**Background**

A maker of light goods moves pallets between its stores and its packing benches. The runs are short, slow and always the same, and they tie up a person who walks beside the load. It needs a battery-driven pallet truck that a person takes into the pallet and that then carries the load alone along magnetic tape on the floor. The operator is present at both ends of a run. We expect to build 200 trucks a year, in the middle price class.

**Goals**

- Carry pallets of up to 500 kg and raise them by at least 100 mm.
- Lower the full load under control, at no more than 0.2 m/s.
- Travel at 0.25 to 0.4 m/s, for four hours of laden travel on a charge.
- Follow the tape with the forks trailing. On touching an obstacle, stop before any rigid part presses on it. Never restart without a person's command.
- With flat batteries, the load can still be raised and lowered and the truck pushed away.
- Where muscle is used, ask for at most 250 N at the hand and at most 15 movements for a full lift.

**Constraints**

- Pallets are 1,100 mm square. Their two openings are 90 mm high and run from 40 to 290 mm on each side of the centreline.
- The drive must keep its grip while the fork end stands on a 22 mm bottom board.
- The tape is 50 mm wide and already laid.
- Without a pallet, the truck passes a 750 mm gate and turns within an outer radius of 1,800 mm.
- Mass with batteries is at most 190 kg, for the goods hoist.
- Use is indoors, on level, dry concrete.

The designer's answer:

**What the load does to the truck**

I design for 600 kg, a fifth above the heaviest pallet, so 6,000 N on the forks. With the forks down, the middle of the pallet lies about 880 mm from the drive axle and the fork wheels 1,206 mm, so the fork wheels carry 73% of it, 2,200 N each. The other hard cases are an emergency stop and a pallet too heavy to lift. A relief valve limits the second.

**Lifting when the batteries are flat**

An electric pump would be easy on the operator, but it is dead when the batteries are, and it adds a motor and its control. The operator is there at both ends anyway, so the tiller works a hand pump. A sprung plunger feeds a ram of 35 bore (962 mm²), which lifts the fork frame through a ball.

At the bottom of the lift the linkage raises the fork wheels' end 1.66 times as fast as the heel. The ram therefore needs 6,000 × (0.27 + 0.73 × 1.66) = 8,900 N, or about 10 MPa with the frame's own weight. The relief valve opens at 12 MPa and caps the ram at 11.5 kN.

The plunger is 16 across and travels 51.4 mm, so a full lift takes 115 × 962 / (51.4 × 201) = 10.7, that is 11 strokes. A 12 mm plunger would need over 19. A 22 mm one would ask for about 260 N at the grip. At 16 the worst point is (2,010 + 1,110 N of return spring) × 47 / 880 = 167 N before friction.

One control lever on the grip works a release pin. In neutral the pin holds the inlet ball off its seat; squeezed further, it opens the poppet and the load drives the oil back. A 1.1 mm orifice under the ram limits the ram's sinking: 0.6 × 152 m/s × 0.95 / 962 = 0.09 m/s for a sharp-edged hole.

With only its detent's ramp to return it, the lever could stay at lowering. The release pin's spring therefore pulls it back through the line. At full lowering its 30 N give 30 × 26 / 77 = 10 N in the line and 10 × 23 = 230 N mm at the lever, against about 100 from the detent ball's friction. In neutral 16 N are left, or 120 N mm, and the detent holds about 230. Line and pin seal take their share, so the return is to be tested.

**Raising heel and tips together**

The ram stands at the heel, so a linkage must lift the tips. A rocker turns on a shaft in the frame. Its long arms are pinned to the base block, and its short arms push a rod along each fork, which swings the wheel arm down. The heel rises 115 mm and the fork wheels' end 114.

Each rod carries 2,200 × 116 / 29 = 8,800 N, or 11 kN at the relief setting. A 20 × 20 × 3 tube, 836 mm between pins, buckles at about 27 kN. The rods have no adjuster. Their eyes are reamed to length after welding, and the lowered steel clears the floor by 8 mm.

**Forks that fit a 90 mm opening**

The forks are channels of 4 mm S355, 85 high when lowered, over 80 mm wheels. Solid bars 35 thick would weigh 45 kg each against 8 kg and take the truck to about 240 kg. The channel also houses the rod.

Two 5 mm legs rise to a head, and a boxed neck reaches over to the ram. The legs' edge on the ram's side is in tension, so it sweeps out from under the flange on radii of 8 and 45.

**Steering without a steering motor**

One driven wheel would need a second motor to steer it. I use two driven wheels, 160 across, on a unit that swivels about a stem. The controller gives them different speeds from the tape sensor, and that turns the unit. Pump and tiller turn with it, so hand steering needs no further linkage.

Steering of 60 degrees would give an outer radius of 1,835 mm, so the stops stand at 90 degrees each way, which gives 1,578. The long rocker arms are arched to clear the turning tyres by 9 mm.

The unit rocks on a 12 mm pin between rubber mounts, so both tyres stay on the floor. Two casters catch the truck when it leans. They hang 6 mm clear: a 22 mm board under both fork wheels lowers them by at most 3.4 mm, which leaves 2.6 for the drive tyres to give and wear.

**Speed, stopping and power**

Two 90 W gearmotors at 60 rpm drive through 17 and 27 teeth: 60 × 17 / 27 × 0.503 m = 19 m/min, or 0.32 m/s. I stay below the top of the allowed band because stopping distance grows with the square of speed. Each motor has a spring brake with a hand release, for pushing a dead truck.

Left open, the chains could be reached by a finger from below and behind. A folded tray closes each one in below, at both ends and beside the motor sprocket, a strip on the drive frame covers it above, and the wheel hides the rest. Four screws free the tray, which comes off downward.

Key, emergency stop and bumper switch lie in series with a relay's coil. The start button pulls the relay in and its own contact holds it, so after any of these three stops the truck waits for a person. A switch at the tiller's foot allows hand travel only from about 10 to 55 degrees of its 65.

Two 12 V, 35 Ah batteries stand beside the steering unit. Ahead of it they would add 132 mm of length and leave only 92 mm of the turning limit. Beside it the truck is 654 wide.

**Making 200 a year**

- Frame, chassis, skirt, chain guards and console are laser-cut, folded and welded sheet. They need open bend radii and holes clear of bends. Only the fork tips are pressed.
- Pivot holes in the welded linkage are reamed after welding, because heat moves them.
- Ram and plunger are C45, turned, hardened, ground and chromed. The cylinder is welded only at its foot, 25 mm below the honed bore.
- The ear bracket and tiller foot are steel castings and the grip is cast aluminium.
- The cover is vacuum-formed ABS, with draft and round edges. Grip lid and lever are printed nylon, which saves moulds at this number.
- Treads are moulded on turned hubs: polyurethane on the fork wheels, rubber on the drive wheels.

Gearmotors, chains, batteries, controller, sensors, switches, bearings, casters, seals and springs to standard wire sizes are bought or made to order.

**Order of assembly**

The welded groups are coated first. The pump is filled and tested, then set in the base block on its two bearings, and the drive unit, with its chains closed in, is pinned to the stem. The forks, with their linkage, go over the ram and are pinned to the block. Chassis, skirt and bumper follow. The tiller goes on while a forked plate holds the pump spring down. Electrics, batteries and cover come last.

**Check against the brief**

The model that follows still lacks the changes called for below; every one of them holds up its release.

- 500 kg: **missed** until the legs are stronger, then to be tested. At 600 kg I estimate up to 300 MPa at the legs' swept edge and foot welds, against a yield of 355. A pallet too heavy to lift takes them to about 360 at the relief setting, so they may yield locally. The legs must go from 5 to 8 mm, 360 × 5 / 8 = 225 MPa, thickened on the outside so that the rocker still goes in between them, and their foot welds be worked out to match, for repeated lifts and emergency stops too. Plate of 8 mm also needs a wider bend than the flange's inside radius of 8, so the flange has to be laid out anew.
- Lift of 100 mm: **missed**. The forks rise 114 at the lower end, but with the wheels on the floor between the bottom boards, the top boards start 22 + 90 − 85 = 27 mm above the forks. The pallet itself rises 87. The ram must travel 140 mm instead of 115, for 140 × 114 / 115 − 27 = 112 at the pallet before frame and tyres give, with cylinder and linkage laid out anew.
- Lowering: not yet sure to stay within 0.2 m/s. With 500 kg the heel sinks at about 0.083 m/s, and near the floor the fork wheels' end 1.66 times as fast, 0.083 × 1.66 = 0.14. An orifice of 1.5 mm would let that end reach 0.25. These sums take a sharp-edged hole; the screw's bore is 6.5 mm long and may pass a third more, 0.14 × 0.8 / 0.6 = 0.19. The speed must be measured, and the bore made finer if it is too high. The lever's return from lowering is to be tested.
- Speed: met, 0.32 m/s.
- Four hours: an estimated 125 W takes about 60% of the 840 Wh; to be tested.
- Tape following: to be tested; the controller's program is separate work.
- Stop on contact: **missed** for a flat wall, and for anything that meets the truck only above the bumper bar, 72 mm up in the middle and 86 towards its ends, or meets only the pallet, which overhangs the truck by (1,100 − 654) / 2 = 223 mm on each side. The bumper gives 27 mm at its top edge and 55 at its lower edge, and the laden truck needs an estimated 30 to 45. The obstacle sensor has to slow it first. A soft safety bumper as high as the cover must replace the flap, with a second up the tiller, and each must yield further than the stopping distance measured at full speed and load after it switches. Fold-out bumpers that yield as far must guard the pallet's overhang, as the gate has no room for fixed ones. The first two would hide the obstacle sensor, sounder, charging socket and the tiller's front buttons, which must move; the turning limit leaves about 220 mm ahead of the present bar for the lower bumper.
- No self-restart: met by the relay circuit after key, emergency stop or bumper. After a stop by the obstacle sensor it depends on the controller's program; to be tested.
- Flat batteries: lifting and lowering met; pushing force to be tested.
- Hand: 11 strokes, or 14 with the longer lift (10.7 × 140 / 115 = 13.03), met; 167 N before friction, to be tested.
- Pallet openings: met, 85 high and from 109 to 261 mm off the centreline, over the pivot shafts. A notch 90 mm wide in the plate between the forks takes the pallet's 80 mm middle. The steel at the wheel arms, 8 mm off the floor, scrapes over a bottom board on the way in, and must get entry rollers or longer ramps.
- Grip on a 22 mm board: not shown with both fork wheels on it; the drive tyres' squash and wear must be worked out against the 2.6 mm left under the casters. With only one on it, the truck leans 3.4 degrees, and a caster touches and takes load off the drive wheels. The casters must be hung higher or sprung, and the remaining grip worked out.
- Gate and turning: met, 654 and 1,578 mm before the soft bumper, which must stay within the turning limit.
- Mass: met as drawn, 166 kg, with 24 left for the changes; to be weighed with them.
- Middle price class: not shown; parts and hours must be costed for 200 a year.

I accept one weak spot: changing a fuse means taking off the cover. Others stay open. The moving seals of piston and plunger are plain O-rings, usual to about 5 MPa; for 12 they need back-up rings in wider grooves. Late in the lift the wheel arms stand 1.7 mm proud of the forks' top, through its windows, and the rods' eyes pass only 0.3 mm under the sheet beside them, less than the tolerance of welded sheet. The new linkage must keep the arms below the top and give the rods more room.

design.py (build123d, millimetres) builds the pieces and their assembly, and ends with product, the parts list, where each made piece names the folder of its shop programs. Its other words: bodies: what moves as one, the first standing still; joins: how the copies of a body hold; joints: a tree, each at 0 in the pose drawn; stops: copies that meet at the end of a range; loops: pins that close a linkage; couples: gears, screws, belts and cables; followers: pushed along until they touch; rolls: how it runs on the floor; springs: their two ends; cables: drawn only; order: each copy with the way it comes from, and how far; show: about six seconds of the product at work; along: threaded on before the wire is fixed; carries: the load of its use; yearly: how many are made in a year; spec: the ratings, loads, sizes and flows of such a product. Part 1 of 4:

FILE: design.py
"""Battery pallet truck with hand pump and tape guidance. The steering axis is z; the forks point along +x."""
from math import acos, atan2, cos, degrees, hypot, pi, radians, sin, sqrt, tan

from build123d import *


# Fork frame
FRAME_T, FRAME_R = 4, 8
FORK_Y, FORK_W, FORK_TOP, FORK_LOW = 185, 150, 85, 35
FORK_HEEL, FORK_END, TIP_END, TIP_W, TIP_DROP, TIP_LOW = 156, 1244, 1378, 84, 4, 52
WINDOWS, WINDOW_W = ((1058, 1145), (1179, 1237)), 108
ARM_SLOT, ARM_SLOT_W = (190, 300), 70
LEG_T, LEG_FOOT_Y, LEG_LOW, LEG_FOOT, LEG_FLANGE = 5, 247, 86.95, (160, 294), (230, 17, 28)  # flange: start, width, width under the head
LEG_SWEEP = (6, 0, 8), (18, 19, 45)  # the edge below the flange: depth, way down, radius
HEAD_X, HEAD_TOP, HEAD_LOW, HEAD_HALF, HEAD_FOOT_Y, FLOOR_T = (128, 203), 626, 572, 38, 47, 6
NECK_HALF, BRIDGE_X, BRIDGE_TOP, BRIDGE_NOTCH = 23, (200, 435), 73, (330, 45)
SOCKET_D, SOCKET_Z, SOCKET_BORE, SOCKET_SCREW_Z = 60, (562, 636), 32, 587
SHAFT, SHAFT_D, BOSS_D, BOSS_Y, SHAFT_PIN_Y = (235, 158), 25, 40, (180, 238), 188

# Lift linkage, as (x, z) of each pin
LIFT, PIN_D, PLAY, FIT, BEARING_FIT = 115, 18, 0.06, 0.03, 0.02
BLOCK_PIN, PUSH_PIN, ROD_PIN = (-10, 215), (220, 56), (1056, 55)
ARM_PIVOT, PIVOT_R, FORK_AXLE = (1090, 26), 18, (1206, 40)  # lugs and cheeks clear the floor by 8
LIFT_ARM_T, LIFT_ARM_Y, PUSH_ARM_T, PUSH_ARM_Y, ROCKER_D, ROCKER_HALF = 15, 116, 20, 154, 42, 179
ROCKER_BORE, ROCKER_SEAT = 26, (SHAFT_D + 3, 26)  # seat: diameter, depth
TYRE_ROOM = 9  # between the lift arms and the drive wheels that steer under them
EYE_W, EYE_R, EYE_TAIL, ROD_SIDE, PUSH_PIN_Y = 20, 15, 26, 20, 195.5
CHEEK_T, CHEEK_Y, ARM_TUBE_D, ARM_TUBE_HALF = 8, 44, 27, 69
FORK_WHEEL_D, FORK_HUB_D, FORK_WHEEL_W = 80, 64, 80
AXLE_D, BEARING_D, BEARING_W, SHOULDER_D = 20, 47, 14, 41  # ISO 15 bearing 6204
CLIPS = {8: (16, 1), 12: (23, 1.3)}  # DIN 6799: groove, outside, thickness

# Base block and stem
BLOCK_X, BLOCK_HALF, BLOCK_Z = (-85, 85), 115, (200, 250)
STEM_D, STEM_END_D, STEM_Z, STEM_BEARING_D, STEM_BEARINGS = 40, 36, 140, 68, ((200, 15), (235.5, 19))  # ISO 15 6008, ISO 355 32008
CUP_W, DISC_T, SHIM_T, LEAD_IN, STEM_STEP_Z = 14.5, 0.3, 0.5, 1, 232
COLLAR_D, CIRCLIP = 48, (37.5, 48, 1.75)  # DIN 471: groove, outside, thickness
BLOCK_PIN_Y, LOCK_PIN_Y, BLOCK_BOLT, STEER_STOP, STOP_D, STOP_DEEP = (80, 132), 95, (80, 228), (63, 100), 16, 26
LOOP_Z, LOOP_R, LOOP_SCREW_Z = 300, 28, 232

# Hydraulic unit
BASE_X, BASE_HALF, BASE_Z, SPIGOT, KEEPER_Y = (-122, 55), 55, (266, 316), (25, 8), 42
TANK_D, TANK_WALL, TANK_TOP, LID_Z, FILLER_Z = 95, 3, 530, (516, 538), 490
BORE_D, CYLINDER_D, CYLINDER_LOW, CYLINDER_TOP, PISTON_LOW, VENT_Z = 35, 45, 313, 520, 343, 492
RAM_D, RAM_TOP, BALL_Z, RAM_BALL = 28, 610, 614, 19
RAM_GROOVE_Z, RAM_LEAD = SOCKET_SCREW_Z - 6, 3  # the gland's seal passes the screw's groove and needs a lead-in below it
GLAND_THREAD, GLAND_LOW, GLAND_SEAL_Z, PISTON_SEAL_Z, PISTON_PLAY = 42, 500, 544, 353, 0.1
WIPER_WALL, WIPER_H = 4, 5
PUMP_X, PLUNGER_D, PLUNGER_Z, PLUNGER_SEAL_Z = -101, 16, (352, 506), 360
BARREL_THREAD, BARREL_Z, SPRING_Z, SPRING_D, SPRING_WIRE = 24, (302, 432), (328, 497), 50, 6.5
VALVE_X, VALVE_Z, VALVE_THREAD, VALVE_TAPPED, PLUG_THREAD, FINE = -62, 282, 16, 20, 12, 1.5
GALLERIES = [(-31, 10.5, -20, -20), (-7, 6, VALVE_X, PUMP_X), (11, 10.5, -11, -9)]  # tank, pump, ram: y, bore, end, x of its port
PIN_FLOOR_Y, BALL_SEAT_Y, SEAT_Y, SEAT_D, PORT_D, VALVE_BALL = -24, -19, (-3, 5), 12, 5, 8
NEUTRAL_LIFT, POPPET_GAP, PLUG_NOSE_Y, GUIDE_END_Y, PIN_END_Y, SPRING_POCKET = 0.6, 0.7, 26, -38, -68, (6.2, 2)
RELEASE_PIVOT, RELEASE_T, LUG_T, LINE_STOP_Z = (-77, 308), 10, 8, (364, 372)
RELIEF_X, RELIEF_THREAD, RELIEF_NOSE, ORIFICE, PUMP_CLIP_Z = -32, 14, (10, -22, -12), 1.1, 300  # nose: diameter, y from, y to
ORIFICE_DEEP, ORIFICE_PORT, DOG = 11, 3, (4, 3)  # the orifice screw's dog point is tightened on the floor of its hole

# Tiller
PIVOT, PIVOT_D, ROLLER, ROLLER_D, ROLLER_W, TILLER_SWING = (-60, 488), 16, (-97, 519), 26, 20, 65
EAR_Y, EAR_STOP_X, EAR_TOP = (32, 44), -52, 526
FOOT_LUG_Y, FOOT_CHEEK_Y, FOOT_ROOF, FOOT_WAIST, FOOT_FRONT = (19, 31), (10.5, 22), 536, 550, -100
TILLER_X, TUBE, TUBE_Z, GRIP_PINS = -70, (30, 50, 2), (592, 1205), [(y, z) for y in (-15, 15) for z in (1155, 1185)]
SHROUD_X, SHROUD_HALF, SHROUD_Z, SHROUD_SCREW_Z = -118, 22.5, (595, 1131), 615
HUB_X, HUB_HALF, HUB_LOW, GRIP_X, GRIP_D = (-98, -42), 36, 1132, -60, 29
GRIP_PATH, GRIP_RIDGES = [(0, 1368, 500), (167, 1334, 56), (148, 1166, 52), (0, 1124, 20)], (52, 74, 96)
LEVER_PIVOT, LEVER_T, LEVER_HALF, LEVER_RANGE, DETENT_Y, DETENT_FLANK = (18, 1272), 15, 13, (-8, 14), -22, 30
LINE_Y, LINE_HOLES, SHEATH_SEAT_Z, TUBE_PLAY, RIVET_FLANGE = -5, (10, 4), 1245, 0.8, 1
HEAD_FRONT, HEAD_W, HEAD_Z, HEAD_SLOPE_X, HEAD_REAR = -151, 60, (1167, 1317, 1360), -115, -76
HEAD_SCREW, BOX_SCREW, BOX_X, BOX_W, BOX_Z, LEAD_HOLE_Z = (18, 1225), (12, 1318), -10, 48, (1304, 1362), 1332
HORN_Z, START_Z, SELECTOR, TOP_BUTTON_X = 1283, 1200, (-126, 1248), (-92, -27)
BRAKE_BRACKET_SCREWS, BRAKE_PLATE_Y, BRAKE_LEAN, CAM_R, CAM_DROP, TRAVEL_ZONE = [(-77, 606), (-63, 606)], 45, 20, 16.2, 1.5, (10, 55)
PILLAR_L, PILLAR_TAPPED = 30, 12  # under the tiller's cover and the switch box
SHEET_T, PANEL_HOLE = 2, 16  # 16 mm panel devices, IEC 60947-5-1

# Drive unit
DRIVE_X, DRIVE_HALF, DRIVE_TOP, DRIVE_LOW, DRIVE_T = (-160, 65), 98, 136, 50, 8
WHEEL_D, WHEEL_HUB_D, WHEEL_Y, SPROCKET_Y, SPROCKET_T = 160, 136, (122, 167), 104, 5
WHEEL_BEARING_Y, SPROCKET_CIRCLE = (109, 145), 29
CHAIN_PITCH, TEETH = 9.525, (17, 27)  # ISO 606 chain 06B-1, 46 links
MOTOR_X, MOTOR_Y, GEARBOX, MOTOR_BOLTS = -113, 42, 76, [(x, y) for x in (-25, 25) for y in (-24, 24)]
ROCK_Z, ROCK_D, ROCK_LUG_X, ROCK_LUG_T, MOUNT_Y, YOKE_Z = 156, STEM_END_D / 3, STEM_END_D / 2 + 0.5, 12, 60, (176, 186)
DRAW_BOLT_Z, SENSOR_X, SENSOR_FOOT, SENSOR_SCREW, CLIP_REACH, DRIVE_CLIP_X = 112, -203, (-152, 8), (35, 55), 14, -60
WRAP_D, WRAP_R, WRAP_Z = 10, 33, 149  # the loop of the drive's leads: bundle, bend radius, height over the motor bolts
GUARD_Y, GUARD_Z, GUARD_SCREW = (96, 120), (28, 42, 127), (94, 62, 104)  # chain guard: sides; floor, top beside the wheel, top beside the motor sprocket; screws: y and both heights
GUARD_ROOF = (95, 128)  # inner edge, on the drive frame's bend, and underside

# Chassis, cover and console
BODY_X, BODY_HALF, BODY_CORNER, WALL_T = (-295, 95), 325, 70, 3
SKIRT_LOW, DECK_Z, RIM_TOP, BULKHEAD_Y = 28, (170, 176), 258, 146
CORNER_X, CORNER_Y, CORNER_TOP, CORNER_SCREW_Y, CORNER_SCREW_Z = 51, 215, 262, 300, (73, 217)
COVER_TOP, COVER_KNEE, COVER_BROW, COVER_T, COVER_DRAFT, COVER_R, WELL_R = 432, 362, -207, 2.6, 2.5, 10, 132
POST_Y, POST_SIDE, COVER_SCREW_Z, KNOB_X, BEACON = 235, 15, 275, -188, (-171, -97)
CONSOLE_HALF, CONSOLE_KNEE, CONSOLE_BROW, CONSOLE_REAR = 134, 354, -203, -142
PANEL, PANEL_SCREWS = (260, 100, 58), [(y, s) for y in (-123, 123) for s in (15, 101)]  # (y, way up the slope)
KEY, LAMPS, STATIONS = (106, 72), [(8, s) for s in (30, 55, 80)], [(y, s) for s in (35, 76) for y in (-39, -68, -97)]
GAUGE, GAUGE_LEDS, GAUGE_SCREWS = (55, 61), [(y, 74) for y in (70, 55, 40)], [(y, s) for y in (33, 77) for s in (32, 90)]
SOUNDER, EYE_WINDOW, CHARGE_WINDOW, SHELF_Z = (71, 310), (-26, 78, 52), (-100, 20, 38), 277  # windows: y, width, height
FLAP_HALF, FLAP_TOP, FLAP_KNEE, FLAP_LOW, HINGE, HINGE_Y = 180, 126, (-321, 68), 36, (-282, 128), 95
BAR_X, BAR_HALF, BAR_END, BAR_Z, BAR_T, BAR_SCREW = -346, 283, (-295, 309), (27, 72, 86), 5, (142, 50)
BUMPER_SWITCH_Z, BUMPER_SWITCH_SCREWS, HINGE_STUD = 112, [(-268, 121), (-246, 121)], (20, 152)
CASTER, CASTER_D, CASTER_TRAIL, CASTER_CLEAR = (-150, 245), 75, 25, 6  # set clear of the floor: they only catch the truck when it leans
BATTERY, BATTERY_AT, BAY_L, TIE_Y = (197, 132, 160), (-23, 237), 198, 69.5  # BCI group U1 at its largest
BOARD, BOARD_X, BOARD_HOLES, SPACER_H = (100, 150), -208, [(x, y) for x in (-44, 44) for y in (-69, 69)] + [(-44, 25), (44, 0)], 10
SUPPLY_AT, MOTOR_AT, COMMAND_AT, TERMINAL_PITCH = (3, 67), (42, 30), (-43, 0), 5.08  # middles of the board's terminals
GAUGE_BOARD, GAUGE_WIRES = (54, 68), (0, -26)
PLC_AT, RELAY_AT, FUSE_AT, UNIT_FEET = (-222, 195), (-235, -185), (-190, -185), 36
PLC, RELAY, FUSE = (86, 56, 90), (44, 56, 55), (26, 56, 28)
CABLE_HOLES, CONSOLE_HOLE_Z = [(-235, 112), (-108, 0)], 220  # for the bumper switch and the drive unit
SKIRT_SCREWS = [(x, s * y) for x, y in ((-180, 309), (40, 309), (-279, 215)) for s in (1, -1)]
CONSOLE_SCREWS = [(x, s * y) for x, y in ((-276, 146), (-132, 100)) for s in (1, -1)]

SIDES = (1, -1)
UP, DOWN, LEFT, RIGHT, FORE, AFT = (0, 0, 1), (0, 0, -1), (0, 1, 0), (0, -1, 0), (-1, 0, 0), (1, 0, 0)
CUT, POINT = Mode.SUBTRACT, tan(radians(31))  # depth of a drill's point for each mm of radius
AXLE_Z, CONSOLE_X, CONSOLE_TOP, CHEEK_END = WHEEL_D / 2, BODY_X[0] + WALL_T, COVER_TOP - COVER_T, CHEEK_Y + CHEEK_T
ROD_LENGTH = hypot(ROD_PIN[0] - PUSH_PIN[0], ROD_PIN[1] - PUSH_PIN[1])
BALL_Y = BALL_SEAT_Y + sqrt(VALVE_BALL**2 - PORT_D**2) / 2 + NEUTRAL_LIFT
COLLAR_Z = sum(STEM_BEARINGS[1]) + DISC_T
RAM_PORT = GALLERIES[2][3], GALLERIES[2][0]
BALL_CONE = RAM_BALL / 2 * hypot(1, POINT)  # from the ram ball's centre to the point of each seat
PITCH_R = [CHAIN_PITCH / 2 / sin(pi / n) for n in TEETH]
SLOPE = Plane((CONSOLE_X, 0, CONSOLE_KNEE), LEFT, (CONSOLE_TOP - CONSOLE_KNEE, 0, CONSOLE_X - CONSOLE_BROW))  # z points into the console
HEAD_SLOPE = degrees(atan2(HEAD_SLOPE_X - HEAD_FRONT, HEAD_Z[2] - HEAD_Z[1]))
SKIRT_EDGE = HINGE[0] - BODY_X[0], HINGE[1] - SKIRT_LOW  # the flap swings until the bumper bar lies on this edge
FLAP_SWING = round(degrees(acos((BAR_X + BAR_T - HINGE[0]) / hypot(*SKIRT_EDGE)) - atan2(*SKIRT_EDGE)) - 90, 1)


# ---------------------------------------------------------------- features used throughout

def at(x, y, z, way=UP):
    """A place whose z axis points that way."""
    return Plane((x, y, z), LEFT if way[0] else AFT, way).location


def across(pin, y, side=1):
    """A place on a cross pin at (x, z), pointing to that side."""
    return at(pin[0], y, pin[1], (0, side, 0))


def side_view(y):
    return Plane.XZ.offset(-y)


def outline(*points, mode=Mode.ADD):
    """A polygon of (x, y) or (x, y, corner radius)."""
    with BuildSketch() as sketch:
        Polygon(*[p[:2] for p in points], align=None)
        for x, y, *radius in points:
            if any(radius):
                fillet(sketch.vertices().sort_by_distance((x, y, 0))[0], radius[0])
    add(sketch.sketch, mode=mode)


def mirrored(*half):
    """Points on one side of the second axis, and back along the other."""
    return [*half, *[(-a, *rest) for a, *rest in half[::-1] if a]]


def patch(x0, x1, y0, y1, r=0, mode=Mode.ADD):
    outline((x0, y0, r), (x1, y0, r), (x1, y1, r), (x0, y1, r), mode=mode)


def holes(d, *centres):
    with Locations(*centres):
        Circle(d / 2, mode=CUT)


def link(*eyes, mode=Mode.ADD):
    """The taut outline round circles (x, y, r), listed anticlockwise."""
    pairs = list(zip(eyes, eyes[1:] + eyes[:1]))
    normals = [degrees(atan2(b[1] - a[1], b[0] - a[0]) - acos((a[2] - b[2]) / hypot(b[0] - a[0], b[1] - a[1]))) for a, b in pairs]
    with BuildSketch() as sketch:
        with BuildLine():
            arcs = [CenterArc(e[:2], e[2], normals[k - 1], (normals[k] - normals[k - 1]) % 360) for k, e in enumerate(eyes)]
            for a, b in zip(arcs, arcs[1:] + arcs[:1]):
                Line(a @ 1, b @ 0)
        make_face()
    add(sketch.sketch, mode=mode)


def strip(t, r, *path):
    """The section of a sheet that lies left of the path, bent to the inside radius r."""
    points, near, far = [Vector(p) for p in path], [], []
    ways = [(b - a).normalized() for a, b in zip(points, points[1:])]
    for p, u, v in zip(points, ways[:1] + ways, ways + ways[-1:]):
        q, turn = p + (u + v).rotate(Axis.Z, 90) * (t / (1 + u.dot(v))), round(u.cross(v).Z, 9)
        near.append((p.X, p.Y, turn and r + t * (turn > 0)))
        far.append((q.X, q.Y, turn and r + t * (turn < 0)))
    outline(*near, *far[::-1])


def flange(face, a, b, t, r, angle, *shape):
    """Bends a flange up from the edge a-b of a sheet that lies on face, right of that edge. Gives the flange's own face."""
    a, b = face.from_local_coords(a), face.from_local_coords(b)
    edge = Plane(a, b - a, face.z_dir)
    end = Plane(edge.location * Pos(0, 0, r + t) * Rot(angle, 0, 0) * Pos(0, 0, -r - t))
    root = Face(Wire.make_polygon([a, b, b + face.z_dir * t, a + face.z_dir * t]))
    revolve(root, Axis(a + face.z_dir * (r + t), b - a), angle)
    with BuildSketch(end) as sketch:
        outline(*shape)
    extrude(sketch.sketch, t, end.z_dir)
    return end


def turned(*profile, place=Location(), mode=Mode.ADD):
    """Revolves a half section of (diameter, z) about z."""
    with BuildSketch(Plane.XZ) as sketch:
        outline(*[(d / 2, *rest) for d, *rest in profile])
    add(Solid.revolve(sketch.sketch.face(), 360, Axis.Z).moved(place), mode=mode)


def rod(place, d, length, mode=Mode.ADD):
    add(Solid.make_cylinder(d / 2, length).moved(place), mode=mode)


def drilled(place, d, depth):
    """A blind hole that ends in the drill's point."""
    turned((0, 0), (d, 0), (d, depth), (0, depth + d / 2 * POINT), place=place, mode=CUT)


def brick(x0, x1, y0, y1, z0, z1, mode=Mode.ADD):
    add(Solid.make_box(x1 - x0, y1 - y0, z1 - z0, Plane((x0, y0, z0))), mode=mode)


def groove(d, root, z, width):
    return [(d, z), (root, z), (root, z + width), (d, z + width)]


def hexagon(flats, z0, z1):
    """Cuts six flats on a round collar."""
    with BuildSketch(Plane.XY.offset(z0)) as sketch:
        Circle(flats)
        RegularPolygon(flats / 2, 6, major_radius=False, rotation=30, mode=CUT)
    extrude(sketch.sketch, z1 - z0, mode=CUT)


def make_ring(bore, outside, length):
    with BuildPart() as part:
        turned((bore, 0), (outside, 0), (outside, length), (bore, length))
    return part.part


def make_pin(d, length, hole=0, *holes_at):
    """A chamfered pin, with cross holes for roll pins."""
    with BuildPart() as part:
        turned((0, 0), (d - 2, 0), (d, 1), (d, length - 1), (d - 2, length), (0, length))
        for z in holes_at:
            rod(at(0, -d, z, LEFT), hole, 2 * d, CUT)
    return part.part


def make_clip_pin(d, half, clip, clip_at):
    """A pin, symmetric about z = 0, with a groove for an E-ring from clip_at outward at each end."""
    end = [*groove(d, clip, clip_at, CLIPS[clip][1] + 0.05), (d, half - 0.5), (d - 1, half), (0, half)]
    with BuildPart() as part:
        turned(*end, *[(d, -z) for d, z in end[::-1]])
    return part.part


# ---------------------------------------------------------------- fork frame

def make_fork(side):
    half, (px, pz) = FORK_W / 2, ARM_PIVOT
    with BuildPart() as part:
        with BuildSketch(Plane.YZ.offset(FORK_HEEL)):
            strip(FRAME_T, FRAME_R, (half, FORK_LOW), (half, FORK_TOP), (-half, FORK_TOP), (-half, FORK_LOW))
        extrude(amount=FORK_END - FORK_HEEL)
        for s in SIDES:  # pivot lugs; the outer one has a ramp
            with BuildSketch(side_view(s * (half - FRAME_T / 2))):
                link((px - (86 if s == side else 34), FORK_LOW + 5, 1), (px, pz, PIVOT_R), (px + 32, FORK_LOW + 5, 1))
            extrude(amount=FRAME_T / 2, both=True)
        rod(across(ARM_PIVOT, -half), PIN_D, FORK_W, CUT)
        with BuildSketch(Plane.XY.offset(FORK_TOP)):
            for x0, x1 in WINDOWS:
                patch(x0, x1, -WINDOW_W / 2, WINDOW_W / 2, 4)
            patch(*ARM_SLOT, -ARM_SLOT_W / 2, ARM_SLOT_W / 2, 4)
        extrude(amount=-FRAME_T, mode=CUT)
    return part.part


def tip_form(inset):
    """The outside of the pressed tip, or with an inset its inside; it runs on past the trimmed edges."""
    length, half = TIP_END - FORK_END, FORK_W / 2
    lean = atan2(half - TIP_W / 2, length)
    edge = lambda x: half - inset / cos(lean) - x * tan(lean)
    with BuildPart() as part:
        with BuildSketch():
            outline((-20, -edge(-20)), (length - inset, -edge(length - inset), 26 - inset), (length - inset, edge(length - inset), 26 - inset), (-20, edge(-20)))
        extrude(amount=FORK_TOP + 10)
        split(bisect_by=Plane((0, 0, FORK_TOP - inset), z_dir=(TIP_DROP, 0, length)), keep=Keep.BOTTOM)
        fillet(part.faces().sort_by(Axis.Z)[-1].edges().sort_by(Axis.X)[1:], FRAME_R + FRAME_T - inset)
    return part.part


def make_fork_tip():
    with BuildPart() as part:
        add(tip_form(0))
        add(tip_form(FRAME_T), mode=CUT)
        split(bisect_by=Plane.YZ)
        split(bisect_by=Plane((0, 0, FORK_LOW), z_dir=(FORK_LOW - TIP_LOW, 0, TIP_END - FORK_END)))
    return part.part

def make_fork_end():
    half, top = FORK_W / 2 - FRAME_T, FORK_TOP - FRAME_T
    with BuildPart() as part:
        with BuildSketch(Plane.YZ):
            outline(*mirrored((half, FORK_LOW), (half, top, FRAME_R)))
        extrude(amount=FRAME_T)
    return part.part


def make_bridge():
    half, (notch_x, notch_y) = FORK_Y - FORK_W / 2, BRIDGE_NOTCH
    with BuildPart() as part:
        with BuildSketch(side_view(0)):
            strip(FRAME_T, FRAME_R, (BRIDGE_X[1], BRIDGE_TOP), (BRIDGE_X[0], BRIDGE_TOP), (BRIDGE_X[0], FORK_LOW))
        extrude(amount=half, both=True)
        with BuildSketch(Plane.XY.offset(BRIDGE_TOP)):
            patch(notch_x, BRIDGE_X[1] + 20, -notch_y, notch_y, 10)
        extrude(amount=-FRAME_T, mode=CUT)
    return part.part

def make_leg(side):
    bend, rise, run = FRAME_R + LEG_T, HEAD_LOW - LEG_LOW, LEG_FOOT_Y - HEAD_FOOT_Y
    length, lean, (start, narrow, wide) = hypot(rise, run), atan2(run, rise), LEG_FLANGE
    face = Plane((0, LEG_FOOT_Y, LEG_LOW), AFT, (0, -rise, -run))
    a, b = (LEG_FOOT[0] - 12 + bend, start), (HEAD_X[0] + 5 + bend, length)
    with BuildPart() as part:
        with BuildSketch(face):
            outline((LEG_FOOT[0], 0), (LEG_FOOT[1], 0), (HEAD_X[1], length), b, a, *[(a[0] + deep, start - down, r) for deep, down, r in LEG_SWEEP])
            with Locations((SHAFT[0], (SHAFT[1] - LEG_LOW + LEG_T / 2 * sin(lean)) / cos(lean))):
                SlotOverall(BOSS_D / cos(lean) + LEG_T * tan(lean) + 0.2, BOSS_D + 0.2, rotation=90, mode=CUT)
        extrude(amount=LEG_T)
        run = hypot(b[0] - a[0], b[1] - a[1])  # the flange starts high enough to let the rocker in, and runs up to the head's floor
        top = [(run + 0.3 + (bend + w) * tan(lean), w) for w in (4, wide)]
        flange(face, a, b, LEG_T, FRAME_R, 90, (0, 0), (run, 0), *top, (run - 50, narrow, 40), (0, narrow, 8))
    return part.part if side > 0 else part.part.mirror(Plane.XZ)


def make_back_plate():
    rise, run, low = HEAD_LOW - LEG_LOW, LEG_FOOT[1] - HEAD_X[1], 30
    length, spread = hypot(rise, run), LEG_FOOT_Y - HEAD_FOOT_Y
    half = lambda v: LEG_FOOT_Y - spread * v / length - LEG_T * hypot(1, spread / rise)
    with BuildPart() as part:
        with BuildSketch(Plane((LEG_FOOT[1], 0, LEG_LOW), LEFT, (rise, 0, run))):
            outline(*mirrored((half(low), low), (half(length), length)))
        extrude(amount=-FRAME_T)
    return part.part


HEAD_SECTION = mirrored((HEAD_FOOT_Y, HEAD_LOW), (HEAD_HALF, HEAD_TOP))
HEAD_LEAN = atan2(HEAD_FOOT_Y - HEAD_HALF, HEAD_TOP - HEAD_LOW)


def make_head():
    with BuildPart() as part:
        with BuildSketch(Plane.YZ.offset(HEAD_X[0])):
            strip(FRAME_T, FRAME_R, *HEAD_SECTION)
        extrude(amount=HEAD_X[1] - HEAD_X[0])
    return part.part


def head_inside(z):
    """Half the width between the head's walls."""
    return HEAD_FOOT_Y - (z - HEAD_LOW) * tan(HEAD_LEAN) - FRAME_T / cos(HEAD_LEAN)


def make_head_plate():
    low = HEAD_LOW + FLOOR_T
    with BuildPart() as part:  # closes each end of the head
        with BuildSketch(Plane.YZ):
            outline(*mirrored((head_inside(low), low), (HEAD_HALF - FRAME_T * tan(pi / 4 - HEAD_LEAN / 2), HEAD_TOP - FRAME_T, FRAME_R)))
        extrude(amount=FRAME_T)
    return part.part


def make_head_floor():
    (front, rear), start, wide = HEAD_X, SOCKET_D / 2 - 2, head_inside(HEAD_LOW + FLOOR_T)
    taper = (HEAD_HALF - NECK_HALF) / (front - start)
    neck = lambda x: NECK_HALF - FRAME_R - FRAME_T + (x - start) * taper + FRAME_R * hypot(1, taper)
    half = [(20, neck(20)), (front, neck(front)), (front + 14, wide), (rear, wide)]
    with BuildPart() as part:
        with BuildSketch(Plane.XY.offset(HEAD_LOW)):
            outline(*[(x, -y) for x, y in half], *half[::-1])
            holes(SOCKET_D, (0, 0))
            holes(6, (50, 0), (rear - 25, 0))  # vents
        extrude(amount=FLOOR_T)
    return part.part


def make_neck():
    bend, face = FRAME_R + FRAME_T, Plane((0, 0, HEAD_TOP), AFT, DOWN)
    a, b = (SOCKET_D / 2 - 2, NECK_HALF - bend), (HEAD_X[0], HEAD_HALF - bend)
    run = hypot(b[0] - a[0], b[1] - a[1])
    with BuildPart() as part:
        with BuildSketch(face):
            outline(a, (a[0], -a[1]), (b[0], -b[1]), b)
            holes(SOCKET_D, (0, 0))
        extrude(amount=FRAME_T)
        flange(face, a, b, FRAME_T, FRAME_R, 90, (-2.7, 0), (run + 1.1, 0), (run + 1.1, 42), (-2.7, 36))
        split(bisect_by=Plane.XZ)
        mirror(about=Plane.XZ)
    return part.part


def make_socket():
    (low, top), floor = SOCKET_Z, RAM_TOP + 5
    with BuildPart() as part:
        turned((SOCKET_BORE, low), (SOCKET_D - 2, low), (SOCKET_D, low + 1), (SOCKET_D, top - 3), (SOCKET_D - 6, top), (0, top), (0, floor), (SOCKET_BORE, floor))
        drilled(at(0, 0, floor), 25, BALL_Z + BALL_CONE - 12.5 * POINT - floor)
        rod(at(0, 0, SOCKET_SCREW_Z, RIGHT), 8, SOCKET_D, CUT)
    return part.part


def make_boss():
    with BuildPart() as part:
        add(make_ring(SHAFT_D, BOSS_D, BOSS_Y[1] - BOSS_Y[0]))
        rod(at(0, -BOSS_D, SHAFT_PIN_Y - BOSS_Y[0], LEFT), 6, 2 * BOSS_D, CUT)
    return part.part


# ---------------------------------------------------------------- lift linkage

def make_cross_shaft():
    half = BOSS_Y[1] - 1
    return make_pin(SHAFT_D - PLAY, 2 * half, 6, *[half + s * SHAFT_PIN_Y for s in SIDES])


def make_rocker_tube():
    with BuildPart() as part:
        turned((ROCKER_D, -ROCKER_HALF), (ROCKER_D, ROCKER_HALF), (ROCKER_BORE, ROCKER_HALF), (ROCKER_BORE, -ROCKER_HALF))
        for s in SIDES:
            drilled(at(0, 0, s * ROCKER_HALF, (0, 0, -s)), *ROCKER_SEAT)
    return part.part


def make_rocker_arm(pin, bore, t):
    with BuildPart() as part:
        with BuildSketch(side_view(0)):
            link((*SHAFT, 36), (*pin, 20))
            holes(ROCKER_D + 0.2, SHAFT)
            holes(bore, pin)
        extrude(amount=t / 2, both=True)
    return part.part


def make_push_pin():
    clip_at, d = PUSH_PIN_Y - PUSH_ARM_Y + 0.3, PIN_D - PLAY
    with BuildPart() as part:
        turned((0, -4), (24, -4), (24, 0), (d, 0), *groove(d, 12, clip_at, 1.35), (d, clip_at + 4.5), (d - 1, clip_at + 5), (0, clip_at + 5))
    return part.part


def make_push_rod():
    with BuildPart() as part:
        with BuildSketch(Plane.YZ.offset(EYE_TAIL)):
            RectangleRounded(ROD_SIDE, ROD_SIDE, 4)
            RectangleRounded(ROD_SIDE - 6, ROD_SIDE - 6, 1, mode=CUT)
        extrude(amount=ROD_LENGTH - 2 * EYE_TAIL)
    return part.part


def make_rod_eye():
    with BuildPart() as part:
        with BuildSketch(side_view(0)):
            link((0, 0, EYE_R), (EYE_TAIL - 1, -ROD_SIDE / 2, 1), (EYE_TAIL - 1, ROD_SIDE / 2, 1))
            holes(PIN_D + 2, (0, 0))
        extrude(amount=EYE_W / 2, both=True)
    return part.part


def make_cheek():
    with BuildPart() as part:
        with BuildSketch(side_view(0)):
            link((*ARM_PIVOT, PIVOT_R), (*FORK_AXLE, 18), (*ROD_PIN, 16))
            holes(ARM_TUBE_D + 0.2, ARM_PIVOT)
            holes(AXLE_D, FORK_AXLE)
            holes(PIN_D, ROD_PIN)
        extrude(amount=CHEEK_T / 2, both=True)
        rod(at(FORK_AXLE[0], 0, 0), 4, FORK_WHEEL_D, CUT)
    return part.part


def make_fork_axle():
    half = CHEEK_END + 1
    return make_pin(AXLE_D - 0.04, 2 * half, 4, *[half + s * (CHEEK_Y + CHEEK_T / 2) for s in SIDES])


def make_fork_hub():
    half, seat = FORK_WHEEL_W / 2, BEARING_D - BEARING_FIT
    end = [(FORK_HUB_D, half), (seat + 1, half), (seat, half - 0.5), (seat, half - BEARING_W), (SHOULDER_D, half - BEARING_W)]
    with BuildPart() as part:
        turned(*end, *[(d, -z) for d, z in end[::-1]])
    return part.part


def make_tread(bore, d, width):
    with BuildPart() as part:  # crowned one degree each way from the parting
        edge = d - width * tan(radians(1))
        turned((bore, -width / 2), (edge, -width / 2, 5), (d, 0), (edge, width / 2, 5), (bore, width / 2))
    return part.part


def make_arm_tube():
    return make_ring(PIN_D + 2, ARM_TUBE_D, 2 * ARM_TUBE_HALF)


def make_pivot_shaft():
    return make_clip_pin(PIN_D - PLAY, FORK_W / 2 + 1, 12, ARM_TUBE_HALF + 0.3)


def make_rod_pin():
    return make_clip_pin(PIN_D - PLAY, CHEEK_END + 5, 12, CHEEK_END + 0.3)


def make_rod_spacer():
    return make_ring(PIN_D + 0.5, 25, CHEEK_Y - EYE_W / 2 - 1)


def make_axle_collar():
    return make_ring(AXLE_D + 0.5, 26, CHEEK_Y - FORK_WHEEL_W / 2 - 0.3)


def make_fork_tread():
    return make_tread(FORK_HUB_D, FORK_WHEEL_D, FORK_WHEEL_W)


def make_lift_arm():
    arch = WHEEL_D + TYRE_ROOM
    with BuildPart() as part:
        add(make_rocker_arm(BLOCK_PIN, PIN_D + 2, LIFT_ARM_T))
        with BuildSketch(side_view(0)):
            outline((60, arch), (140, arch, 60), (205, arch - 45), (60, arch - 45))
        extrude(amount=LIFT_ARM_T, both=True, mode=CUT)
    return part.part


def make_push_arm():
    return make_rocker_arm(PUSH_PIN, PIN_D, PUSH_ARM_T)


# ---------------------------------------------------------------- base block and hydraulic unit

def make_block():
    (low, top), seat = BLOCK_Z, STEM_BEARING_D - BEARING_FIT
    with BuildPart() as part:
        brick(*BLOCK_X, -BLOCK_HALF, BLOCK_HALF, low, top)
        rod(at(0, 0, low), STEM_BEARING_D - 8, top - low, CUT)
        for mouth, deep in ((at(0, 0, low), STEM_BEARINGS[0][1]), (at(0, 0, top, DOWN), CUP_W)):  # a bearing goes in from each side
            turned((0, 0), (seat + 2 * LEAD_IN, 0), (seat, LEAD_IN), (seat, deep), (0, deep), place=mouth, mode=CUT)
        for s in SIDES:
            drilled(across(BLOCK_PIN, s * BLOCK_HALF, -s), PIN_D, BLOCK_HALF - BLOCK_PIN_Y[0])
            rod(at(BLOCK_PIN[0], s * LOCK_PIN_Y, low), 6, top - low, CUT)
            drilled(at(STEER_STOP[0], s * STEER_STOP[1], top, DOWN), STOP_D - FIT, STOP_DEEP + 2)
            drilled(at(BLOCK_X[0], s * BLOCK_BOLT[0], BLOCK_BOLT[1], AFT), 12, 26)
        drilled(at(BLOCK_X[1], 0, LOOP_SCREW_Z, FORE), 5, 12)
    return part.part


def make_block_pin():
    length = BLOCK_PIN_Y[1] - BLOCK_PIN_Y[0]
    with BuildPart() as part:
        add(make_pin(PIN_D - PLAY, length, 6, LOCK_PIN_Y - BLOCK_PIN_Y[0]))
        drilled(at(0, 0, length, DOWN), 8, 16)  # M8, for the screw that turns it into line and draws it out
    return part.part


def make_cable_loop():
    x, t = BLOCK_X[1], SHEET_T
    with BuildPart() as part:
        with BuildSketch(side_view(0)):
            with Locations((x + LOOP_R, LOOP_Z)):
                Circle(LOOP_R)
                Circle(LOOP_R - t, mode=CUT)
                outline((0, 0), (-40, 0), (-40, -40 * tan(radians(30))), mode=CUT)
            patch(x, x + t, LOOP_SCREW_Z - 10, LOOP_Z)
        extrude(amount=8, both=True)
        rod(at(x, 0, LOOP_SCREW_Z, AFT), 5.5, t, CUT)
    return part.part


def make_stem():
    (spigot, deep), loose, tight, slot = SPIGOT, STEM_D - BEARING_FIT, STEM_D + BEARING_FIT, CIRCLIP[2] + 0.1
    with BuildPart() as part:
        turned((0, STEM_Z), (STEM_END_D - 2, STEM_Z), (STEM_END_D - PLAY, STEM_Z + 1), (STEM_END_D - PLAY, YOKE_Z[1]), (loose - 1, YOKE_Z[1]), (loose, YOKE_Z[1] + 0.5),
               *groove(loose, CIRCLIP[0], STEM_BEARINGS[0][0] - SHIM_T - slot, slot), (loose, STEM_STEP_Z), (tight, STEM_STEP_Z), (tight, COLLAR_Z), (COLLAR_D, COLLAR_Z), (COLLAR_D, BASE_Z[0]),
               (spigot - 0.1, BASE_Z[0]), (spigot - 0.1, BASE_Z[0] + deep - 1), (0, BASE_Z[0] + deep - 1))
        rod(at(-STEM_D, 0, ROCK_Z, AFT), ROCK_D, 2 * STEM_D, CUT)
    return part.part


def make_valve_block():
    (low, top), front = BASE_Z, BASE_X[0]
    with BuildPart() as part:
        brick(*BASE_X, -BASE_HALF, BASE_HALF, low, top)
        rod(at(0, 0, low), *SPIGOT, CUT)
        rod(at(0, 0, CYLINDER_LOW), CYLINDER_D + 0.2, top - CYLINDER_LOW, CUT)
        for s in SIDES:  # M8, for the studs of the forked plate that holds the spring cap down while the tiller is fitted or taken off
            drilled(at(PUMP_X, s * KEEPER_Y, top, DOWN), 8, 16)
        for d, depth in ((BARREL_THREAD + 5, 1.6), (BARREL_THREAD, 17), (BARREL_THREAD - FINE, 20)):
            rod(at(PUMP_X, 0, top, DOWN), d, depth, CUT)
        for s, steps in ((1, ((SEAT_D, SEAT_Y[0]), (VALVE_BALL + 2, BALL_SEAT_Y), (VALVE_THREAD - FINE, SEAT_Y[1] + 1))), (-1, ((VALVE_THREAD - FINE, PIN_FLOOR_Y), (PORT_D, BALL_SEAT_Y)))):
            mouth = at(VALVE_X, s * BASE_HALF, VALVE_Z, (0, -s, 0))
            for d, depth in ((VALVE_THREAD + 5, 1.6), (VALVE_THREAD, VALVE_TAPPED), *[(d, BASE_HALF - s * y) for d, y in steps]):
                rod(mouth, d, depth, CUT)
        for y, d, end, port in GALLERIES:
            drilled(at(front, y, VALVE_Z, AFT), d, end - front)
            drilled(at(front, y, VALVE_Z, AFT), PLUG_THREAD - FINE, 13)
            rod(at(front, y, VALVE_Z, AFT), PLUG_THREAD, 10, CUT)
            drilled(at(port, y, top, DOWN), ORIFICE_PORT if (port, y) == RAM_PORT else PORT_D, top - VALVE_Z)
        for d, depth in ((6, ORIFICE_DEEP - 1.5), (5, ORIFICE_DEEP)):
            rod(at(*RAM_PORT, CYLINDER_LOW, DOWN), d, depth, CUT)
        mouth = at(RELIEF_X, -BASE_HALF, VALVE_Z, LEFT)  # cavity for the relief cartridge, from the ram's gallery to the tank's
        for d, depth in ((RELIEF_THREAD + 6, 0.5), (RELIEF_THREAD, 15), (RELIEF_THREAD - FINE, BASE_HALF + RELIEF_NOSE[1]), (RELIEF_NOSE[0], BASE_HALF + RELIEF_NOSE[2] + 2)):
            rod(mouth, d, depth, CUT)
        drilled(mouth, 6, BASE_HALF + RAM_PORT[1])
        drilled(at(BASE_X[1], 0, PUMP_CLIP_Z, FORE), 5, 10)
    return part.part


def make_cylinder():
    with BuildPart() as part:  # welded at its relieved foot only, 25 below the honed bore; its top slips into the lid
        turned((BORE_D, PISTON_LOW - 2), (BORE_D + 2, PISTON_LOW - 5), (BORE_D + 2, CYLINDER_LOW), (CYLINDER_D, CYLINDER_LOW),
               (CYLINDER_D, CYLINDER_TOP), (BORE_D + 2, CYLINDER_TOP), (BORE_D, CYLINDER_TOP - 3))
        rod(at(0, 0, VENT_Z, AFT), 4, CYLINDER_D, CUT)
    return part.part


def make_tank():
    with BuildPart() as part:
        rod(at(0, 0, BASE_Z[1]), TANK_D, TANK_TOP - BASE_Z[1])
        rod(at(0, 0, BASE_Z[1]), TANK_D - 2 * TANK_WALL, TANK_TOP - BASE_Z[1], CUT)
        rod(at(0, 0, FILLER_Z, AFT), 20, TANK_D, CUT)
    return part.part


def make_filler_boss():
    return make_ring(10, 19.8, 13)


def make_tank_lid():
    (low, top), d = LID_Z, TANK_D - 2 * TANK_WALL - 0.4
    with BuildPart() as part:
        turned((CYLINDER_D + PLAY, low), (d, low), (d, top - 4), (d - 8, top), (GLAND_THREAD + 6.5, top), (GLAND_THREAD + 6.5, top - 2),
               (GLAND_THREAD, top - 2), (GLAND_THREAD, CYLINDER_TOP), (CYLINDER_D + PLAY, CYLINDER_TOP))
    return part.part


def threaded(d, tip, shoulder):
    """The outline of a fine male thread, from its chamfered tip to the relief under its shoulder."""
    way = 1 if shoulder > tip else -1
    return [(d - 2, tip), (d, tip + way), (d, shoulder - 3 * way), (d - 2.4, shoulder - 3 * way), (d - 2.4, shoulder)]


def wiper_seat(d, top):
    """The outline of the recess for a wiper on a rod of diameter d, from its mouth down."""
    return [(d + 2 * WIPER_WALL, top), (d + 2 * WIPER_WALL, top - WIPER_H)]


def make_gland():
    seat, top = LID_Z[1], LID_Z[1] + 15
    with BuildPart() as part:
        turned((RAM_D, GLAND_LOW), (BORE_D - 1.2, GLAND_LOW), (BORE_D - PLAY, GLAND_LOW + 0.5), (BORE_D - PLAY, CYLINDER_TOP + 2), *threaded(GLAND_THREAD, CYLINDER_TOP + 2, seat),
               (76, seat), (76, seat + 5), (68, seat + 5), (68, top - 2), (62, top), *wiper_seat(RAM_D, top), (RAM_D, top - WIPER_H), *groove(RAM_D, RAM_D + 4.2, GLAND_SEAL_Z - 1.7, 3.4)[::-1])
        hexagon(60, seat + 5, top)
    return part.part


def make_ram():
    low, piston, d, apex = PISTON_LOW, BORE_D - PISTON_PLAY, RAM_D - PLAY, BALL_Z - BALL_CONE
    with BuildPart() as part:  # the piston meets the gland at full lift
        turned((0, CYLINDER_LOW), (20, CYLINDER_LOW), (20, low), (piston - 2, low), (piston, low + 2), *groove(piston, 29.2, PISTON_SEAL_Z - 2.35, 4.7), (piston, GLAND_LOW - LIFT), (d, GLAND_LOW - LIFT),
               (d, RAM_GROOVE_Z - RAM_LEAD), (d - 2, RAM_GROOVE_Z), *groove(d, 21, RAM_GROOVE_Z, 12)[1:], (d, RAM_TOP - RAM_LEAD), (d - 2, RAM_TOP),
               (2 * (RAM_TOP - apex) / POINT, RAM_TOP), (2.6, apex + 1.3 * POINT), (0, apex - 1.5))
    return part.part


def on_cam(r, swing):
    """The point (x, z) at that radius which the brake switch faces with the tiller so far down."""
    a = radians(BRAKE_LEAN + swing)
    return PIVOT[0] - r * sin(a), PIVOT[1] + r * cos(a)

def make_ears(as_cast=False):
    (px, pz), r, (first, last), floor, ramp = PIVOT, 16, TRAVEL_ZONE, CAM_R - CAM_DROP, 7
    with BuildPart() as part:
        with BuildSketch(side_view(0)):
            outline((px - r, pz - r, r - 0.5), (-22, pz - r), (-22, EAR_TOP, 5), (EAR_STOP_X, EAR_TOP, 5), (EAR_STOP_X, pz + r, 3), (px - r, pz + r, r - 0.5))
        extrude(amount=EAR_Y[1], both=True)
        brick(px - r, 0, -EAR_Y[0], EAR_Y[0], pz - r, pz + r + 3, CUT)
        rod(at(0, 0, pz - r), TANK_D, 60, CUT)
        with BuildSketch(side_view(0)):  # the left ear is the brake switch's cam: it presses the switch at both ends of the tiller's swing
            outline(on_cam(CAM_R + 0.3, first - ramp), on_cam(26, (first + last) / 2), on_cam(CAM_R + 0.3, last + ramp), on_cam(floor, last - ramp), PIVOT, on_cam(floor, first + ramp))
            holes(2 * floor, PIVOT)
        extrude(amount=-EAR_Y[1], mode=CUT)
        for s in () if as_cast else SIDES:
            rod(across(PIVOT, 0, s), PIVOT_D, EAR_Y[1], CUT)
            rod(at(px, s * sum(EAR_Y) / 2, pz - r), 5, 2 * r, CUT)
    return part.part

def make_barrel():
    (low, top), seat = BARREL_Z, BASE_Z[1]
    with BuildPart() as part:
        turned((PLUNGER_D, low), *threaded(BARREL_THREAD, low, seat), (46, seat), (46, SPRING_Z[0]), (34, SPRING_Z[0]), (34, top - 6), (32, top),
               *wiper_seat(PLUNGER_D, top), (PLUNGER_D + 2, top - WIPER_H), (PLUNGER_D, top - WIPER_H - 2))
        hexagon(41, seat, SPRING_Z[0])
    return part.part


def make_plunger():
    (low, top), d = PLUNGER_Z, PLUNGER_D - PLAY
    with BuildPart() as part:
        turned((0, low), (d - 2, low), (d, low + 2), *groove(d, 11.9, PLUNGER_SEAL_Z - 1.7, 3.4), (d, top - 6), (24, top - 6), (24, top - 0.5), (23, top), (0, top))
    return part.part


def pump_stroke(angle):
    """How far the roller has pushed the plunger down with the tiller at that angle."""
    x, z, a = ROLLER[0] - PIVOT[0], ROLLER[1] - PIVOT[1], radians(angle)
    return z - z * cos(a) - x * sin(a)


def make_spring_cap():
    seat, top, low = SPRING_Z[1], PLUNGER_Z[1] - 6, round(BARREL_Z[1] + pump_stroke(TILLER_SWING), 1)
    with BuildPart() as part:  # its spigot meets the barrel at the end of the stroke
        turned((PLUNGER_D + 0.5, low), (34, low), (35, low + 0.5), (35, seat), (50, seat), (50, top - 1), (48, top), (PLUNGER_D + 0.5, top))
    return part.part


def make_valve_seat():
    pocket, deep = SPRING_POCKET
    with BuildPart() as part:  # the valve's pieces are built along the valve bore: z here is y of the truck
        turned((PORT_D, SEAT_Y[0] + deep), (pocket, SEAT_Y[0] + deep), (pocket, SEAT_Y[0]), (SEAT_D - 0.6, SEAT_Y[0]), (SEAT_D + FIT, SEAT_Y[0] + 0.5), (SEAT_D + FIT, SEAT_Y[1]), (PORT_D, SEAT_Y[1]))
    return part.part


def make_poppet():
    nose, seat = BALL_Y + VALVE_BALL / 2 + POPPET_GAP, SEAT_Y[1]
    with BuildPart() as part:
        turned((0, nose), (3, nose), (3, seat - 1), (9, seat + 2), (9, seat + 5), (4.9, seat + 5), (4.9, PLUG_NOSE_Y + 6), (0, PLUG_NOSE_Y + 6))
    return part.part


def make_valve_plug():
    seat, floor = BASE_HALF, PLUG_NOSE_Y + 10
    with BuildPart() as part:
        turned((5, PLUG_NOSE_Y), (12, PLUG_NOSE_Y), (12, seat - 12), *threaded(VALVE_THREAD, seat - 12, seat), (25, seat), (25, seat + 7), (23, seat + 8), (0, seat + 8), (0, floor + 2.5 * POINT), (5, floor))
        hexagon(22, seat + 2, seat + 8)
    return part.part


def make_pin_guide():
    seat = -BASE_HALF
    with BuildPart() as part:
        turned((8, GUIDE_END_Y - 2), (9.2, GUIDE_END_Y), *threaded(VALVE_THREAD, GUIDE_END_Y, seat), (25, seat), (25, seat - 7), (23, seat - 8), (8, seat - 8))
        hexagon(22, seat - 8, seat - 2)
    return part.part


COLLAR_Y = GUIDE_END_Y + 1.1  # in neutral the release pin stands off its guide


def make_release_pin():
    d, tip = 8 - PLAY, BALL_Y - VALVE_BALL / 2
    with BuildPart() as part:
        turned((0, PIN_END_Y), (d - 1, PIN_END_Y), (d, PIN_END_Y + 1), *groove(d, 5.1, -BASE_HALF - 1.2, 2.4), (d, COLLAR_Y), (11, COLLAR_Y), (11, COLLAR_Y + 2),
               (6.5, COLLAR_Y + 2), (6.5, PIN_FLOOR_Y - 3), (3, PIN_FLOOR_Y - 3), (3, tip), (0, tip))
    return part.part


def make_release_lever():
    y, arm = RELEASE_PIVOT[0], BASE_Z[1] + 8
    with BuildPart() as part:
        with BuildSketch(Plane.YZ.offset(VALVE_X)):
            outline((y - 7, VALVE_Z - 8, 3), (y + 7, VALVE_Z - 8, 3), (y + 7, arm, 4), (8, arm, 2), (8, arm + 8, 2), (y - 7, arm + 12, 10))
            holes(6.1, RELEASE_PIVOT)
        extrude(amount=RELEASE_T / 2, both=True)
        rod(at(VALVE_X, y - 7, VALVE_Z, LEFT), 6, 14, CUT)
        rod(at(VALVE_X, 0, arm), 3, 12, CUT)
    return part.part


def make_lever_lug():
    with BuildPart() as part:
        with BuildSketch(Plane.YZ):
            y, z = RELEASE_PIVOT
            outline((-BASE_HALF, z - 8), (-BASE_HALF, z + 8), (y - 8, z + 8, 7), (y - 8, z - 8, 7))
            holes(6 - FIT, RELEASE_PIVOT)
        extrude(amount=LUG_T / 2, both=True)
    return part.part


def make_line_stop():
    low, top = LINE_STOP_Z
    with BuildPart() as part:  # seats the sheath of the release line
        with BuildSketch(Plane.XY.offset(low)):
            outline((-40, -12), (-40, 12), (VALVE_X - 8, 12, 5), (VALVE_X - 8, -12, 5))
            holes(TANK_D, (0, 0))
            holes(3, (VALVE_X, 0))
        extrude(amount=top - low)
        drilled(at(VALVE_X, 0, top, DOWN), 6, 4)
    return part.part


# ---------------------------------------------------------------- tiller

def make_tiller_foot(as_cast=False):
    (px, pz), (rx, rz), waist, front = PIVOT, ROLLER, FOOT_WAIST, FOOT_FRONT
    with BuildPart() as part:
        for z, x, half in ((waist, front, FOOT_LUG_Y[1]), (TUBE_Z[0], front + 10, FOOT_LUG_Y[1] - 3)):
            with BuildSketch(Plane.XY.offset(z)):
                patch(x, EAR_STOP_X, -half, half)
        loft(ruled=True)
        with BuildSketch(side_view(0)):
            outline((EAR_STOP_X, waist), (front, waist), (rx - 11, rz + 4, 11), (rx - 11, rz - 11, 11), (EAR_STOP_X, rz - 11))
        extrude(amount=FOOT_CHEEK_Y[1], both=True)
        brick(front - 10, EAR_STOP_X, -FOOT_CHEEK_Y[0], FOOT_CHEEK_Y[0], pz, FOOT_ROOF, CUT)
        for s in SIDES:
            with BuildSketch(side_view(s * sum(FOOT_LUG_Y) / 2)):
                outline((EAR_STOP_X, waist), (front + 10, waist), (px - 13, rz - 5), (px - 13, pz), (EAR_STOP_X, pz))
                with Locations(PIVOT):
                    Circle(13)
            extrude(amount=(FOOT_LUG_Y[1] - FOOT_LUG_Y[0]) / 2, both=True)
        with BuildSketch(Plane.XY.offset(FOOT_ROOF)):
            patch(TILLER_X - 13, TILLER_X + 11, -10, 10, 4)
        extrude(amount=TUBE_Z[0] - FOOT_ROOF, mode=CUT)
        if not as_cast:
            rod(across(ROLLER, -FOOT_CHEEK_Y[1]), 10, 2 * FOOT_CHEEK_Y[1], CUT)
            rod(across(PIVOT, -FOOT_LUG_Y[1]), PIVOT_D + 2, 2 * FOOT_LUG_Y[1], CUT)
    return part.part


def make_tiller_pin():
    return make_pin(PIVOT_D - PLAY, EAR_Y[1] - FOOT_LUG_Y[0], 5, sum(EAR_Y) / 2 - FOOT_LUG_Y[0])


def make_roller():
    return make_ring(12, ROLLER_D, ROLLER_W)


def make_roller_axle():
    return make_clip_pin(10 - 0.04, FOOT_CHEEK_Y[1] + 4, 8, FOOT_CHEEK_Y[1] + 0.4)


def make_tiller_tube():
    depth, width, wall = TUBE
    with BuildPart() as part:
        with BuildSketch(Plane((TILLER_X, 0, TUBE_Z[0]))):
            RectangleRounded(depth, width, 3)
            RectangleRounded(depth - 2 * wall, width - 2 * wall, 3 - wall, mode=CUT)
        extrude(amount=TUBE_Z[1] - TUBE_Z[0])
        for y, z in GRIP_PINS:
            rod(at(TILLER_X - depth, y, z, AFT), 8, 2 * depth, CUT)
        rod(at(TILLER_X, 0, SHROUD_SCREW_Z, FORE), 7, depth, CUT)
        for x, z in BRAKE_BRACKET_SCREWS:
            rod(at(x, 0, z, LEFT), 6, width, CUT)
    return part.part


def lever_room():
    """Floor and ceiling of the lever's pocket; their edges stop the lever."""
    reach = LEVER_PIVOT[0] + HUB_HALF
    return [LEVER_PIVOT[1] + reach * tan(radians(a)) + s * LEVER_HALF / cos(radians(a)) for a, s in zip(LEVER_RANGE, (-1, 1))]


LEVER_X, POCKET_Y = (GRIP_X - LEVER_T / 2, GRIP_X + LEVER_T / 2), LEVER_PIVOT[0] + LEVER_HALF + 1
